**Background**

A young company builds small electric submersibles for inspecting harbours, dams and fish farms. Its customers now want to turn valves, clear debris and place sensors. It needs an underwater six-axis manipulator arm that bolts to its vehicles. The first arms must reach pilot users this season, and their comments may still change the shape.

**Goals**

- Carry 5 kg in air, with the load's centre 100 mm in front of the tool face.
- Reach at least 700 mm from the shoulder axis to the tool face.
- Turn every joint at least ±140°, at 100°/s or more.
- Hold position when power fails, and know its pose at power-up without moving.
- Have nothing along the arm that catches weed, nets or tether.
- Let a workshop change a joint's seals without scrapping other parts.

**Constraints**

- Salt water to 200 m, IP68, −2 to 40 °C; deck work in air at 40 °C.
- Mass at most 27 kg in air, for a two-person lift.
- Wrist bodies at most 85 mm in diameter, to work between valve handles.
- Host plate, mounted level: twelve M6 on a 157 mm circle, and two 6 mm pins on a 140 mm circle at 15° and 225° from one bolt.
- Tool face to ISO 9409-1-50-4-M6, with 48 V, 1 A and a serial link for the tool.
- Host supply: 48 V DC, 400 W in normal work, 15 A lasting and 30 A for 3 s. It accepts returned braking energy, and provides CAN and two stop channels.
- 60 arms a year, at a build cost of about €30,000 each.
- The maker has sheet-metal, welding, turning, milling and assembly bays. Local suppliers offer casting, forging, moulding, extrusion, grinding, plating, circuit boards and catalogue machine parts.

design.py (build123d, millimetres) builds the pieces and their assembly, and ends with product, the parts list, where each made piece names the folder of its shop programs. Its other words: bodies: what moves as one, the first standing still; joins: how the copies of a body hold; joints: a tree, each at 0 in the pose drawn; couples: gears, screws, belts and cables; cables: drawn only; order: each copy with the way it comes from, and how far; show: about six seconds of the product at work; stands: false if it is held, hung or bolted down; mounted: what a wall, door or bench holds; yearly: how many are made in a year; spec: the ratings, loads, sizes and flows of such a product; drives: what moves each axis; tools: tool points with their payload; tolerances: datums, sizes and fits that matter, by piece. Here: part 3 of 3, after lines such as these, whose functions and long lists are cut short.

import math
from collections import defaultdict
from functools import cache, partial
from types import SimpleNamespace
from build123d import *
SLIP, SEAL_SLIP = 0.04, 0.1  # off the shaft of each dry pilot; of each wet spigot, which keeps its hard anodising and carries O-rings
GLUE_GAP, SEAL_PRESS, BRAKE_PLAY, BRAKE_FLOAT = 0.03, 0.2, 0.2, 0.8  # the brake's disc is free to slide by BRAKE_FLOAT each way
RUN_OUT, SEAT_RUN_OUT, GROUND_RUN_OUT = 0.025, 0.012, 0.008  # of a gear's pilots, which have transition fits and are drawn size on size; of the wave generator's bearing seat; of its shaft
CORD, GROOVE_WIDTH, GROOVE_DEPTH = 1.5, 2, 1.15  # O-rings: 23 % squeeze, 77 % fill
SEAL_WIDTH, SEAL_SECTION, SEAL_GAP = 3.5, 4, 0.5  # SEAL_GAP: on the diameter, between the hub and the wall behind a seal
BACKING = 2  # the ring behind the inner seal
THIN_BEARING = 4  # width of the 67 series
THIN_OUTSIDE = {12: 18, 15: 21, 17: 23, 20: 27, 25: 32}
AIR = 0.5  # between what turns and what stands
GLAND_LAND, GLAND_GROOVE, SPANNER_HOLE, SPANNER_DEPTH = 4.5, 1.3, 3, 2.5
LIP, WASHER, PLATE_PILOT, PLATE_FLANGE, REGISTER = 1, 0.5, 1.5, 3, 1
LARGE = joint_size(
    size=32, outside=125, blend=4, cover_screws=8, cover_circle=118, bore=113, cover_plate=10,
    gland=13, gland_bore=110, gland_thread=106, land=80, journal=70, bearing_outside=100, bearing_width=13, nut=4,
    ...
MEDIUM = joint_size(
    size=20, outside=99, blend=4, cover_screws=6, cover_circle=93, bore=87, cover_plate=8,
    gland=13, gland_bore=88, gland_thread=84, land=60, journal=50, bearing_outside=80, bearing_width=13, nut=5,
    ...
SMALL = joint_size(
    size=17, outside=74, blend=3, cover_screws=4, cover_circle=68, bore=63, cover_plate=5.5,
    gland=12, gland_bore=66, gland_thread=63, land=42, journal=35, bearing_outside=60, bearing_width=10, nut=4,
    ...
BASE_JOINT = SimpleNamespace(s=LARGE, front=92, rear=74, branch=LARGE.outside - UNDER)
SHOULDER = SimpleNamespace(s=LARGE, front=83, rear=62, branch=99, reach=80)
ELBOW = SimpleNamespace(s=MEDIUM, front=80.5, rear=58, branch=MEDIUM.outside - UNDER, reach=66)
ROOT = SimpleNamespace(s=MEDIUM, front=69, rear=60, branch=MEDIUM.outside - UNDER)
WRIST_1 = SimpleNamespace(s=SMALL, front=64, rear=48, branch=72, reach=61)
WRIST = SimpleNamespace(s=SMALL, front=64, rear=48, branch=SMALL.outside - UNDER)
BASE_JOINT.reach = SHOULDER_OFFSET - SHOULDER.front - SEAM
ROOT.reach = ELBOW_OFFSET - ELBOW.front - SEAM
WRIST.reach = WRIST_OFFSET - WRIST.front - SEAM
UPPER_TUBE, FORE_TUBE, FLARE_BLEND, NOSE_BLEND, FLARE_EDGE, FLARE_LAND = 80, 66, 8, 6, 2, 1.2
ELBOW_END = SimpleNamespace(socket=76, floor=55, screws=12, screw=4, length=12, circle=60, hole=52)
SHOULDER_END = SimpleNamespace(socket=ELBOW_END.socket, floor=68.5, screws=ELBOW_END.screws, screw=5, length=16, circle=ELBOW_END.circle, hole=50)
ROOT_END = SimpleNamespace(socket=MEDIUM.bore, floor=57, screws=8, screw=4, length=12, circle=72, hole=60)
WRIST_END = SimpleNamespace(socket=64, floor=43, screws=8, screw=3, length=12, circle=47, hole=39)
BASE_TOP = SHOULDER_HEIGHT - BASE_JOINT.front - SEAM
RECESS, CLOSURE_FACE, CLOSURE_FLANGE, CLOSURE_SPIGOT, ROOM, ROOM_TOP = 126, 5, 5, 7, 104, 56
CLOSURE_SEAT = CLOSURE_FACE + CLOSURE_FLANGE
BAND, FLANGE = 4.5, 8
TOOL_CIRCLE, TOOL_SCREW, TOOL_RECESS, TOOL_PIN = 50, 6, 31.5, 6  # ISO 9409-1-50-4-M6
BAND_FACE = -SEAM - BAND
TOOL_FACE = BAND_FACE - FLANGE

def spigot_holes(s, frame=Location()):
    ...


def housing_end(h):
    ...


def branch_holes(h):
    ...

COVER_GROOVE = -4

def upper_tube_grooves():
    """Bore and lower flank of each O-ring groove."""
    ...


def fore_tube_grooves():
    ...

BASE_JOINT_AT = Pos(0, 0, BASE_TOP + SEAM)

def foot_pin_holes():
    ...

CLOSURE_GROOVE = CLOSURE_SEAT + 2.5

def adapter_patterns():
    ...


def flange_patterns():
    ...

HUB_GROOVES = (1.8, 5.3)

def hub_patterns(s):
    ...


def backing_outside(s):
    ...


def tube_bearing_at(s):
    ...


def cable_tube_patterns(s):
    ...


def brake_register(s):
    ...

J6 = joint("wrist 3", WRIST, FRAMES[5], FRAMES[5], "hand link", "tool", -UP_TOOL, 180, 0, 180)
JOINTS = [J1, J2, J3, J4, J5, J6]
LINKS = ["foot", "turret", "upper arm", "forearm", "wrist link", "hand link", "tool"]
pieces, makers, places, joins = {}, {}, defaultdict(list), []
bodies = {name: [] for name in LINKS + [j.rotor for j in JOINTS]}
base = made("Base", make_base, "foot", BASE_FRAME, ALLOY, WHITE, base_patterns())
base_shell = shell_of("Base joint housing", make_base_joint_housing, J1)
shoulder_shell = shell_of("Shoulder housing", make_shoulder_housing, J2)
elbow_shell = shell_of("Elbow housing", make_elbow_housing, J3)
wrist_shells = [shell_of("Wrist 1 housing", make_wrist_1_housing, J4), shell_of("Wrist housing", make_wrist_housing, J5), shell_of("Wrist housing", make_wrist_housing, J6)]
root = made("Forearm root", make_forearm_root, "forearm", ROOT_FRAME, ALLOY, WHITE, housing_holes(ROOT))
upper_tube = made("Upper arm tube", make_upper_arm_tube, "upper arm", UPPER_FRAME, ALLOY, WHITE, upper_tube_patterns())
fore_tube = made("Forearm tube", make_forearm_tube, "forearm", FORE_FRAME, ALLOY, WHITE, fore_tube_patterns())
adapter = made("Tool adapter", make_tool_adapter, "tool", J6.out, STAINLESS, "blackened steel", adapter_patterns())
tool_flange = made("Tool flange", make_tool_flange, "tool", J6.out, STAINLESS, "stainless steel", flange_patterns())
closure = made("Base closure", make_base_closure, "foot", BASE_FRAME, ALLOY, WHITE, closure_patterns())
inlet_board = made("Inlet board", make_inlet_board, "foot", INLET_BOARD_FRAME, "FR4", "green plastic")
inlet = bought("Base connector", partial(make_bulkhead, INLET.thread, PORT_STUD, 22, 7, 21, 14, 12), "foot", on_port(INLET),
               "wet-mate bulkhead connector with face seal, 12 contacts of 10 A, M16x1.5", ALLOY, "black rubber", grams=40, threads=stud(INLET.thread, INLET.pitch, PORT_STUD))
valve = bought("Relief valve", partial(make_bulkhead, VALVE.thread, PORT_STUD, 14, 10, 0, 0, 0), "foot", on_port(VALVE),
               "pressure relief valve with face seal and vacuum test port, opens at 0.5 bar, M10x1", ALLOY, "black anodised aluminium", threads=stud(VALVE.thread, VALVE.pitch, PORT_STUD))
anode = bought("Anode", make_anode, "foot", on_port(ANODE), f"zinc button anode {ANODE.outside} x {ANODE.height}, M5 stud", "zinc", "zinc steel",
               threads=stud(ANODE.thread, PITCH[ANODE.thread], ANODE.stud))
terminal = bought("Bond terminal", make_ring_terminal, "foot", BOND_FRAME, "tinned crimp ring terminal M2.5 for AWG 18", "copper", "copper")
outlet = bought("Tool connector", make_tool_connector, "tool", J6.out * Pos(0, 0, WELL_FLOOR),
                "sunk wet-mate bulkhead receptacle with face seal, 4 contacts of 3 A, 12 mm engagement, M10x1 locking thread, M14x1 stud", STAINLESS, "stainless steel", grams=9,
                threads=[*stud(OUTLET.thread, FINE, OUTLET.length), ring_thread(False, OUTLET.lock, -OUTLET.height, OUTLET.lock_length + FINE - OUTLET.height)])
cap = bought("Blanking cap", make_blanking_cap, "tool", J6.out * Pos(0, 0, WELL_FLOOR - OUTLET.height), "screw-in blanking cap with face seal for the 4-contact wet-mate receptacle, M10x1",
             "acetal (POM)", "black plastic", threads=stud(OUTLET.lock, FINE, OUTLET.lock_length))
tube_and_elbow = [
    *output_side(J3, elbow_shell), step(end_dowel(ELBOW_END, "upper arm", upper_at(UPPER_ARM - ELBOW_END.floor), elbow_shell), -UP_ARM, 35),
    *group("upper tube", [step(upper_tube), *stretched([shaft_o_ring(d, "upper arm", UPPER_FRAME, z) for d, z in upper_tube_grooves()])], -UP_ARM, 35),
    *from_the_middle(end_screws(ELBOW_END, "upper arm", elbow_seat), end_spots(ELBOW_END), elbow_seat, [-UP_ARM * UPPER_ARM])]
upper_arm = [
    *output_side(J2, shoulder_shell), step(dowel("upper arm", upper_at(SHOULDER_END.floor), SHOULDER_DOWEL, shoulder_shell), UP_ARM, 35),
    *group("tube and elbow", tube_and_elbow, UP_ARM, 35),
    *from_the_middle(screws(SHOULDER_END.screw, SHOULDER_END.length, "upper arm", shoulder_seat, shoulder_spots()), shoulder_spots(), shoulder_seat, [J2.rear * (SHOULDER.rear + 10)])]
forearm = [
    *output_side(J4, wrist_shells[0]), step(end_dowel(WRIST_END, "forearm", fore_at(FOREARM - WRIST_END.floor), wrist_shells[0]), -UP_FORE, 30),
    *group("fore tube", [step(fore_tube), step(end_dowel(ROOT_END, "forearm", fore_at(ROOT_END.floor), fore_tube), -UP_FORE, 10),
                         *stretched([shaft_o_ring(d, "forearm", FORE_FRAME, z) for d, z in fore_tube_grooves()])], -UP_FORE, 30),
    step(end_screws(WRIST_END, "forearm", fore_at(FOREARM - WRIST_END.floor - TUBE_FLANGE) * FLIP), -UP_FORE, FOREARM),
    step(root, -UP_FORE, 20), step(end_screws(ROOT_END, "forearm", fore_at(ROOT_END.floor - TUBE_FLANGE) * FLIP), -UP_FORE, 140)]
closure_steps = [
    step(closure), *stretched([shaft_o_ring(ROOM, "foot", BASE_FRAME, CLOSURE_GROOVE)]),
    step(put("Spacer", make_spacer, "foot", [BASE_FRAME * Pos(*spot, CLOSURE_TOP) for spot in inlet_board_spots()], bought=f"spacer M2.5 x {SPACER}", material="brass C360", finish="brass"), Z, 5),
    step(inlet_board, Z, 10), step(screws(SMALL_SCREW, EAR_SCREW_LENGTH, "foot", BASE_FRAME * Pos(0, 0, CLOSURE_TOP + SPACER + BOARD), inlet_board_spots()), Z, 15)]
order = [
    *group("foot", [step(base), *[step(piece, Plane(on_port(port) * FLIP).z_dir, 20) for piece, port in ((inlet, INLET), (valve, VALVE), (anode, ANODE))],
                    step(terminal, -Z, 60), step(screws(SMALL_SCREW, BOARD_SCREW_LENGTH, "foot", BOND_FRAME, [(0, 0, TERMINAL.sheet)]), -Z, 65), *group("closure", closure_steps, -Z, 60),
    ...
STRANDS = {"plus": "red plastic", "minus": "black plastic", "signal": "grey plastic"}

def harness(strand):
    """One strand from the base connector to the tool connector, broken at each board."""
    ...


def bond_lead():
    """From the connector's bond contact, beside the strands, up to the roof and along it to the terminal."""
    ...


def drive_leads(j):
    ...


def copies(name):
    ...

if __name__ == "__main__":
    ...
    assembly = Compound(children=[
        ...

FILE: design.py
        *copies("Carrier nut 20"),  # Carrier nut 20
        *copies("Carrier nut 32"),  # Carrier nut 32
        *copies("Cover 125"),  # Cover 125
        *copies("Cover 74"),  # Cover 74
        *copies("Cover 99"),  # Cover 99
        *copies("Drive board 17"),  # Drive board 17
        *copies("Drive board 20"),  # Drive board 20
        *copies("Drive board 32"),  # Drive board 32
        *copies("Inlet board"),  # Inlet board
        *copies("Motor case 17"),  # Motor case 17
        *copies("Motor case 20"),  # Motor case 20

        *copies("Motor case 32"),  # Motor case 32
        *copies("Output hub 17"),  # Output hub 17
        *copies("Output hub 20"),  # Output hub 20
        *copies("Output hub 32"),  # Output hub 32
        *copies("Rear plate 17"),  # Rear plate 17
        *copies("Rear plate 20"),  # Rear plate 20
        *copies("Rear plate 32"),  # Rear plate 32
        *copies("Ring carrier 17"),  # Ring carrier 17
        *copies("Ring carrier 20"),  # Ring carrier 20
        *copies("Ring carrier 32"),  # Ring carrier 32
        *copies("Ring nut 17"),  # Ring nut 17
        *copies("Ring nut 20"),  # Ring nut 20
        *copies("Ring nut 32"),  # Ring nut 32
        *copies("Rotor shaft 17"),  # Rotor shaft 17
        *copies("Rotor shaft 20"),  # Rotor shaft 20
        *copies("Rotor shaft 32"),  # Rotor shaft 32
        *copies("Seal gland 17"),  # Seal gland 17
        *copies("Seal gland 20"),  # Seal gland 20
        *copies("Seal gland 32"),  # Seal gland 32
        *copies("Tool drive board"),  # Tool drive board
        *copies("A4 screw M2.5x8, thread lock"),  # A4 screw M2.5x8, thread lock
        *copies("A4 screw M2x6, thread lock"),  # A4 screw M2x6, thread lock
        *copies("A4 screw M4x12, thread lock"),  # A4 screw M4x12, thread lock
        *copies("A4 screw M4x25, thread lock"),  # A4 screw M4x25, thread lock
        *copies("Anode"),  # Anode
        *copies("Base connector"),  # Base connector
        *copies("Bearing 6701 inner ring"),  # Bearing 6701 inner ring
        *copies("Bearing 6701 outer ring"),  # Bearing 6701 outer ring
        *copies("Bearing 6702 inner ring"),  # Bearing 6702 inner ring
        *copies("Bearing 6702 outer ring"),  # Bearing 6702 outer ring
        *copies("Bearing 6703 inner ring"),  # Bearing 6703 inner ring
        *copies("Bearing 6703 outer ring"),  # Bearing 6703 outer ring
        *copies("Bearing 6704 inner ring"),  # Bearing 6704 inner ring
        *copies("Bearing 6704 outer ring"),  # Bearing 6704 outer ring
        *copies("Bearing 6705 inner ring"),  # Bearing 6705 inner ring
        *copies("Bearing 6705 outer ring"),  # Bearing 6705 outer ring
        *copies("Blanking cap"),  # Blanking cap
        *copies("Bond terminal"),  # Bond terminal
        *copies("Brake body 17"),  # Brake body 17
        *copies("Brake body 20"),  # Brake body 20
        *copies("Brake body 32"),  # Brake body 32
        *copies("Brake disc 17"),  # Brake disc 17
        *copies("Brake disc 20"),  # Brake disc 20
        *copies("Brake disc 32"),  # Brake disc 32
        *copies("Circular spline 17"),  # Circular spline 17
        *copies("Circular spline 20"),  # Circular spline 20
        *copies("Circular spline 32"),  # Circular spline 32
        *copies("Crossed roller 17 inner ring"),  # Crossed roller 17 inner ring
        *copies("Crossed roller 17 outer ring"),  # Crossed roller 17 outer ring
        *copies("Crossed roller 20 inner ring"),  # Crossed roller 20 inner ring
        *copies("Crossed roller 20 outer ring"),  # Crossed roller 20 outer ring
        *copies("Crossed roller 32 inner ring"),  # Crossed roller 32 inner ring
        *copies("Crossed roller 32 outer ring"),  # Crossed roller 32 outer ring
        *copies("Dowel 3x8"),  # Dowel 3x8
        *copies("Drive pin 2.5x20"),  # Drive pin 2.5x20
        *copies("Drive pin 3x24"),  # Drive pin 3x24
        *copies("Drive pin 5x24"),  # Drive pin 5x24
        *copies("Encoder reader 17"),  # Encoder reader 17
        *copies("Encoder reader 20"),  # Encoder reader 20
        *copies("Encoder reader 32"),  # Encoder reader 32
        *copies("Flexspline 17"),  # Flexspline 17
        *copies("Flexspline 20"),  # Flexspline 20
        *copies("Flexspline 32"),  # Flexspline 32
        *copies("Harness anchor 17"),  # Harness anchor 17
        *copies("Harness anchor 20"),  # Harness anchor 20
        *copies("Harness anchor 32"),  # Harness anchor 32
        *copies("Harness bush 17"),  # Harness bush 17
        *copies("Harness bush 20"),  # Harness bush 20
        *copies("Harness bush 32"),  # Harness bush 32
        *copies("Motor encoder ring 17"),  # Motor encoder ring 17
        *copies("Motor encoder ring 20"),  # Motor encoder ring 20
        *copies("Motor encoder ring 32"),  # Motor encoder ring 32
        *copies("Motor rotor 17"),  # Motor rotor 17
        *copies("Motor rotor 20"),  # Motor rotor 20
        *copies("Motor rotor 32"),  # Motor rotor 32
        *copies("Motor stator 17"),  # Motor stator 17
        *copies("Motor stator 20"),  # Motor stator 20
        *copies("Motor stator 32"),  # Motor stator 32
        *copies("O-ring 101x1.5"),  # O-ring 101x1.5
        *copies("O-ring 107x1.5"),  # O-ring 107x1.5
        *copies("O-ring 110x1.5"),  # O-ring 110x1.5
        *copies("O-ring 28x1.5"),  # O-ring 28x1.5
        *copies("O-ring 42x1.5"),  # O-ring 42x1.5
        *copies("O-ring 56x1.5"),  # O-ring 56x1.5
        *copies("O-ring 60x1.5"),  # O-ring 60x1.5
        *copies("O-ring 61x1.5"),  # O-ring 61x1.5
        *copies("O-ring 63x1.5"),  # O-ring 63x1.5
        *copies("O-ring 73x1.5"),  # O-ring 73x1.5
        *copies("O-ring 75x1.5"),  # O-ring 75x1.5
        *copies("O-ring 84x1.5"),  # O-ring 84x1.5
        *copies("O-ring 85x1.5"),  # O-ring 85x1.5
        *copies("Output encoder ring 17"),  # Output encoder ring 17
        *copies("Output encoder ring 20"),  # Output encoder ring 20
        *copies("Output encoder ring 32"),  # Output encoder ring 32
        *copies("Relief valve"),  # Relief valve
        *copies("Retaining ring 50"),  # Retaining ring 50
        *copies("Retaining ring 68"),  # Retaining ring 68
        *copies("Retaining ring 88"),  # Retaining ring 88
        *copies("Rotary seal 42"),  # Rotary seal 42
        *copies("Rotary seal 60"),  # Rotary seal 60
        *copies("Rotary seal 80"),  # Rotary seal 80
        *copies("Screw M2.5x10, thread lock"),  # Screw M2.5x10, thread lock
        *copies("Screw M2.5x5, thread lock"),  # Screw M2.5x5, thread lock
        *copies("Screw M2x8, thread lock"),  # Screw M2x8, thread lock
        *copies("Screw M3x10, thread lock"),  # Screw M3x10, thread lock
        *copies("Screw M3x12, thread lock"),  # Screw M3x12, thread lock
        *copies("Screw M3x16, thread lock"),  # Screw M3x16, thread lock
        *copies("Screw M3x50, thread lock"),  # Screw M3x50, thread lock
        *copies("Screw M4x12, thread lock"),  # Screw M4x12, thread lock
        *copies("Screw M4x25, thread lock"),  # Screw M4x25, thread lock
        *copies("Screw M5x16, thread lock"),  # Screw M5x16, thread lock
        *copies("Screw M5x30, thread lock"),  # Screw M5x30, thread lock
        *copies("Screw M5x35, thread lock"),  # Screw M5x35, thread lock
        *copies("Screw M8x35, thread lock"),  # Screw M8x35, thread lock
        *copies("Spacer"),  # Spacer
        *copies("Stainless drive pin 2.5x20"),  # Stainless drive pin 2.5x20
        *copies("Standoff"),  # Standoff
        *copies("Thermal pad"),  # Thermal pad
        *copies("Tool connector"),  # Tool connector
        *copies("Wave generator 17"),  # Wave generator 17
        *copies("Wave generator 20"),  # Wave generator 20
        *copies("Wave generator 32"),  # Wave generator 32
        *copies("Wave washer 17"),  # Wave washer 17
        *copies("Wave washer 20"),  # Wave washer 20
        *copies("Wave washer 32"),  # Wave washer 32
    ])


def hinges(j):
    """The joint's own hinge, and that of its rotor."""
    parent, child = sorted((j.holder, j.output), key=LINKS.index)
    return [{"name": j.name, "type": "hinge", "on": parent, "moves": child, "at": list(j.origin), "axis": list(j.axis), "range": j.range},
            {"name": j.rotor, "type": "hinge", "on": j.holder, "moves": j.rotor, "at": list(j.origin), "axis": list(j.axis)}]


def gearing(j):
    """The flexspline turns against the wave generator; where it holds the link before, the housing turns with the rotor."""
    sense = 1 if LINKS.index(j.output) < LINKS.index(j.holder) else -1
    return {"follows": j.rotor, "drive": j.name, "ratio": sense * j.s.ratio, "between": [j.wave, j.flexspline], "unit": True}


# Transition fits, close to K6 and k5: a bore lies up to about IT6 under its size and a shaft up to IT5 over it. In thousandths, for diameters up to each size
SNUG_BORE, SNUG_SHAFT = {50: (-16, 0), 80: (-19, 0), 120: (-22, 0)}, {18: (0, 8), 30: (0, 9)}


def fit(d, z, size, ra=0.8, position=None):
    """A round face about the piece's z axis."""
    if size in (SNUG_BORE, SNUG_SHAFT):
        size = next([v / 1000 for v in limits] for up_to, limits in size.items() if d <= up_to)
    return {"at": [d / 2, 0, z], "size": size, "ra": ra, **({"position": position} if position else {})}


def branch_fit(h, d, reach, size):
    return {"at": [reach, d / 2, h.front], "size": size, "ra": 0.8}


def face_at(d, z, place=0.03):
    return {"at": [d / 2, 0, z], "place": place}


def groove_root(bore, z):
    return fit(bore - 2 * GROOVE_DEPTH, z + GROOVE_WIDTH / 2, "h8")


def pin_holes(h):
    """Those on the wide circle of the foot have twice the room."""
    return [{"at": list(h.face.from_local_coords((*spot, -1))), "d": h.d, "size": "H7", "position": 0.04 if math.hypot(*spot) > UPPER_TUBE / 2 else 0.02} for spot in h.spots]


def drive_fits(s):
    """The pieces of a drive, and its cover. Skirt, bearing seat, journal and pilot lie between circular spline and wave generator: with all four at their loosest
    they have 0.046 of play in size 32, which is 0.023 off the axis, and 0.002 at their means. The flexspline's four fits have none at their means."""
    n, seat, bearing = s.size, THIN_OUTSIDE[s.shaft], s.gland + s.bearing_width / 2
    return {
        f"Output hub {n}": [fit(s.land, s.gland / 2, "h8", 0.2), fit(s.journal, bearing, "js6"), fit(s.boss_outside, s.boss_seat + 0.5, SNUG_BORE, position=RUN_OUT), fit(s.passage, s.boss_seat - 2, "H6", position=RUN_OUT),
                            fit(s.spigot, s.spigot_end - 2, "H8"), *[fit(s.spigot + 2 * GROOVE_DEPTH, z + GROOVE_WIDTH / 2, "H8") for z in HUB_GROOVES], *pin_holes(hub_patterns(s)[1]),
                            face_at(s.land - 2, s.gland), face_at(s.passage + 1.2, s.boss_seat)],
        f"Seal gland {n}": [*[fit(s.seal_seat, z + SEAL_WIDTH / 2, "H8") for z in (s.outer_seal, s.inner_seal)], fit(s.gland_bore - SEAL_SLIP, GLAND_LAND - 0.8, "h8"), groove_root(s.gland_bore, GLAND_GROOVE),
                            fit(backing_outside(s), s.gland - BACKING + AIR, "H8")],
        f"Backing ring {n}": [fit(backing_outside(s) - SLIP, s.gland - 1, "h8"), face_at(backing_outside(s) - 2, s.gland), face_at(backing_outside(s) - 2, s.gland - BACKING)],
        f"Motor case {n}": [fit(seat, s.wall_rear - THIN_BEARING / 2, SNUG_BORE, position=SEAT_RUN_OUT), fit(s.spline, s.gear_rear - 1, SNUG_BORE), fit(s.stator, s.plate_front - 1, "H6", position=RUN_OUT),
                            face_at(s.ear_circle, s.case_end), face_at(seat - 1, s.wall_front + LIP), face_at(s.spline - 1, s.gear_rear)],
        f"Rear plate {n}": [fit(seat, s.plate_front + THIN_BEARING / 2, "H6", position=RUN_OUT), fit(s.stator, s.case_end - 0.5, "js6"), fit(brake_register(s) - SLIP, s.plate_rear + 0.3, "h8"),
                            face_at(s.stator + 1, s.case_end), face_at(s.brake - 2, s.plate_rear)],
        f"Rotor shaft {n}": [fit(s.shaft, s.stack_front, SNUG_SHAFT, 0.4), fit(s.wave_bore, s.wave_seat - 0.5, SNUG_SHAFT, 0.4, GROUND_RUN_OUT), fit(s.ring_bore - GLUE_GAP, s.ring_seat + 1, "h7"),
                             face_at(s.tail - 0.5, s.ring_seat), face_at(s.shaft + 1, s.wall_front + LIP)],
        f"Cable tube {n}": [fit(s.tube - SLIP, tube_bearing_at(s) + 1, "h7"), fit(s.passage - SLIP / 2, s.boss_seat - 2, "h6"), fit(s.tube_tail, s.carrier + 1, "h7"), *pin_holes(cable_tube_patterns(s)[1])],
        f"Ring carrier {n}": [fit(s.tube_tail + SLIP / 2, s.carrier + 1, "H7"), fit(s.tube + 2, s.carrier + 2, "h7")],
        f"Cover {s.outside}": [fit(s.bore - SEAL_SLIP, -1, "h8"), groove_root(s.bore, COVER_GROOVE)]}


def housing_fits(h, end=None):
    s = h.s
    if h is ROOT:
        mouth = [fit(ROOT_END.socket, 5, "H8")]
    else:
        mouth = [fit(s.bearing_outside, s.gland + s.bearing_width / 2, SNUG_BORE), fit(s.spline_pilot, s.ledge - 2, SNUG_BORE, position=RUN_OUT), fit(s.gland_bore, 3, "H8"),
                 face_at(s.bearing_outside - 3, s.bearing_rear, 0.05), face_at(s.spline_pilot + 2, s.ledge, 0.05)]
    branch = [branch_fit(h, end.socket, end.floor + 5, "H8")] if end else [branch_fit(h, s.spigot - SEAL_SLIP, h.reach + 5, "h8")]
    pins = pin_holes(branch_holes(h)[-1]) if not end else []
    return [*mouth, fit(s.bore, housing_end(h) - 3, "H8"), *branch, *pins]


def tube_fits(grooves):
    return [*[groove_root(*g) for g in grooves], *[fit(bore - SEAL_SLIP, z + GROOVE_WIDTH + 0.5, "h8") for bore, z in grooves[::2]]]


def close_fits():
    """Bearing seats, the gear's pilots, every sealing diameter, pin holes and the tool's register. H8 on h8 keeps the O-rings' squeeze between 15 and 27 %."""
    fits = {**drive_fits(LARGE), **drive_fits(MEDIUM), **drive_fits(SMALL),
            "Base joint housing": housing_fits(BASE_JOINT), "Shoulder housing": housing_fits(SHOULDER, SHOULDER_END), "Elbow housing": housing_fits(ELBOW, ELBOW_END),
            "Forearm root": housing_fits(ROOT), "Wrist 1 housing": housing_fits(WRIST_1, WRIST_END), "Wrist housing": housing_fits(WRIST),
            "Upper arm tube": tube_fits(upper_tube_grooves()), "Forearm tube": tube_fits(fore_tube_grooves()),
            "Base": [fit(LARGE.spigot - SEAL_SLIP, BASE_TOP + 5, "h8"), fit(ROOM, CLOSURE_GROOVE + 1, "H8"), *pin_holes(foot_pin_holes()[0]), *pin_holes(spigot_holes(LARGE, BASE_JOINT_AT)[1])],
            "Base closure": [fit(ROOM - SEAL_SLIP, CLOSURE_SEAT + 1, "h8"), groove_root(ROOM, CLOSURE_GROOVE)],
            "Tool adapter": [fit(SMALL.spigot - SEAL_SLIP, 5, "h8"), fit(TOOL_RECESS - SLIP, BAND_FACE - 1, "h7"), *[f for h in adapter_patterns() if h.reamed for f in pin_holes(h)]],
            "Tool flange": [fit(TOOL_RECESS, TOOL_FACE + FLANGE / 2, "H7"), *[f for h in flange_patterns() if h.reamed for f in pin_holes(h)]]}
    return {name: {"general": "ISO 2768-mK", "features": features} for name, features in fits.items()}


product = {
    "name": "Underwater six-axis robot arm",
    "yearly": 60,
    "pieces": pieces,
    "bodies": bodies,
    "joins": joins,  # glue is anaerobic retaining compound; glands, ring nuts and carrier nuts are thread-locked too, and wet fits and screws are set in jointing compound
    "joints": [hinge for j in JOINTS for hinge in hinges(j)],
    "couples": [gearing(j) for j in JOINTS],
    "drives": [{"joint": j.name, "by": [j.stator, j.magnets], "rated": j.s.rated, "peak": j.s.peak, "speed": j.speed, "brake": True} for j in JOINTS],
    "tools": [{"on": tool_flange, "at": list((J6.out * Pos(0, 0, TOOL_FACE)).position), "payload_kg": 5}],
    # Rails: 48 V from the host, 15 A lasting and 30 A for 3 s (the ratings of the XT30 plugs), on three 10 A contacts a pole of the base connector and a slow 20 A fuse on the inlet board.
    #   It is passed from board to board on the red and black wires (XT30; at the wrist shafts Pico-Lock, each behind a 6.3 A fuse). Braking energy goes back to the host's supply, which has the chopper.
    #   Each drive board makes 12 V, 0.2 A for its gate drivers and 3.3 V, 0.3 A for its controller, transceivers and encoders.
    # Budget: at rated torque and full speed the drives draw 8.7 A (base, shoulder), 4.3 A (elbow) and 1.8 A (wrists); with brakes and tool that is 29 A for all at once, and no range lasts over 3 s.
    #   Peak torque is for starting and stopping: each drive holds its supply current to the figure above, so it gives its peak up to half speed.
    # Motors, rated and peak phase current: 10 and 19 A (base, shoulder), 4.3 and 8.9 A (elbow), 1.8 and 4.5 A (wrists), each from the six MOSFETs of its own board by three leads (MR30; XH in the wrists).
    # Brakes: each from the low-side switch of its own board by a white twin lead. 48 V and 0.15 A lift a brake for 0.2 s; the switch then chops at a third, and it holds on 16 V and 0.8 W.
    # Encoders: both rings of a joint and its turn counter by one six-way ribbon to its board.
    # Sensors: shunts, thermistor and leak electrodes lie on each board. The grey five-core cable carries CAN, the two 48 V stop channels of the host's stop button, and the hull bond.
    #   When either channel opens, every board loses its gate supply and its brake falls in. CAN ends in 120 ohms on the tool drive board, inside the hull.
    #   The bond joins each link, through one plated screw hole of its board, to the host's frame; the green lead joins the same contact of the connector to the base, and so to the anode.
    # Tool: 48 V, 1 A behind a 1.5 A fuse and a switch that is off until the host asks for it, and drops with either stop channel; and an RS-485 pair of its own.
    # Heat, in still air of 40 C: a wrist that holds 12 N m loses 4.5 W in its motor, 0.8 in its brake and 1 on its board, and its shell, at 2.4 K/W, rises 15 K; the pad holds the board 6 K over that.
    #   The shoulder, at 100 N m, loses 27 W into housing, tube and turret and rises about 20 K. The encoders are of a 105 C grade, and each drive derates when its thermistor passes 100 C.
    # Each lead ends in the keyed plug of its socket, and between the two grommets of a hollow shaft the three strands run in a braided sleeve; plugs and sleeves aren't drawn
    "cables": [*[run for strand in STRANDS for run in harness(strand)], *[lead for j in JOINTS for lead in drive_leads(j)], bond_lead()],
    # Each run of the harness is threaded while its link is open, and plugged before its board is screwed down; the base's runs with the closure held below the foot, and are coiled as it goes in.
    # The order lists the solid pieces only
    "order": order,
    "tolerances": close_fits(),
    "stands": False,
    "mounted": [base],
    "show": [{"move": {"base": 40, "shoulder": -50, "elbow": 10, "wrist 1": 40}, "seconds": 1.4},
             {"move": {"shoulder": -72, "elbow": 14, "wrist 1": 58}, "seconds": 0.7},
             {"move": {"wrist 3": 180}, "seconds": 1.1},
             {"move": {"base": -70, "shoulder": -25, "elbow": 25, "wrist 1": 0, "wrist 2": 90, "wrist 3": -30}, "seconds": 1.7},
             {"move": {"base": 0, "shoulder": 0, "elbow": 0, "wrist 1": 0, "wrist 2": 0, "wrist 3": 0}, "seconds": 1.3}],
    "spec": {"grams": 22000,
             "volts": 48, "watts": 400, "ip": 68, "depth_m": 200, "use": "wet, salt water", "celsius": [-2, 40],
             "ambient": 65,  # the air round the boards, inside the housings, with the arm at work in air of 40 C
             "mates": [[tool_flange, "PCD 50"], [base, "PCD 157"]]},
}
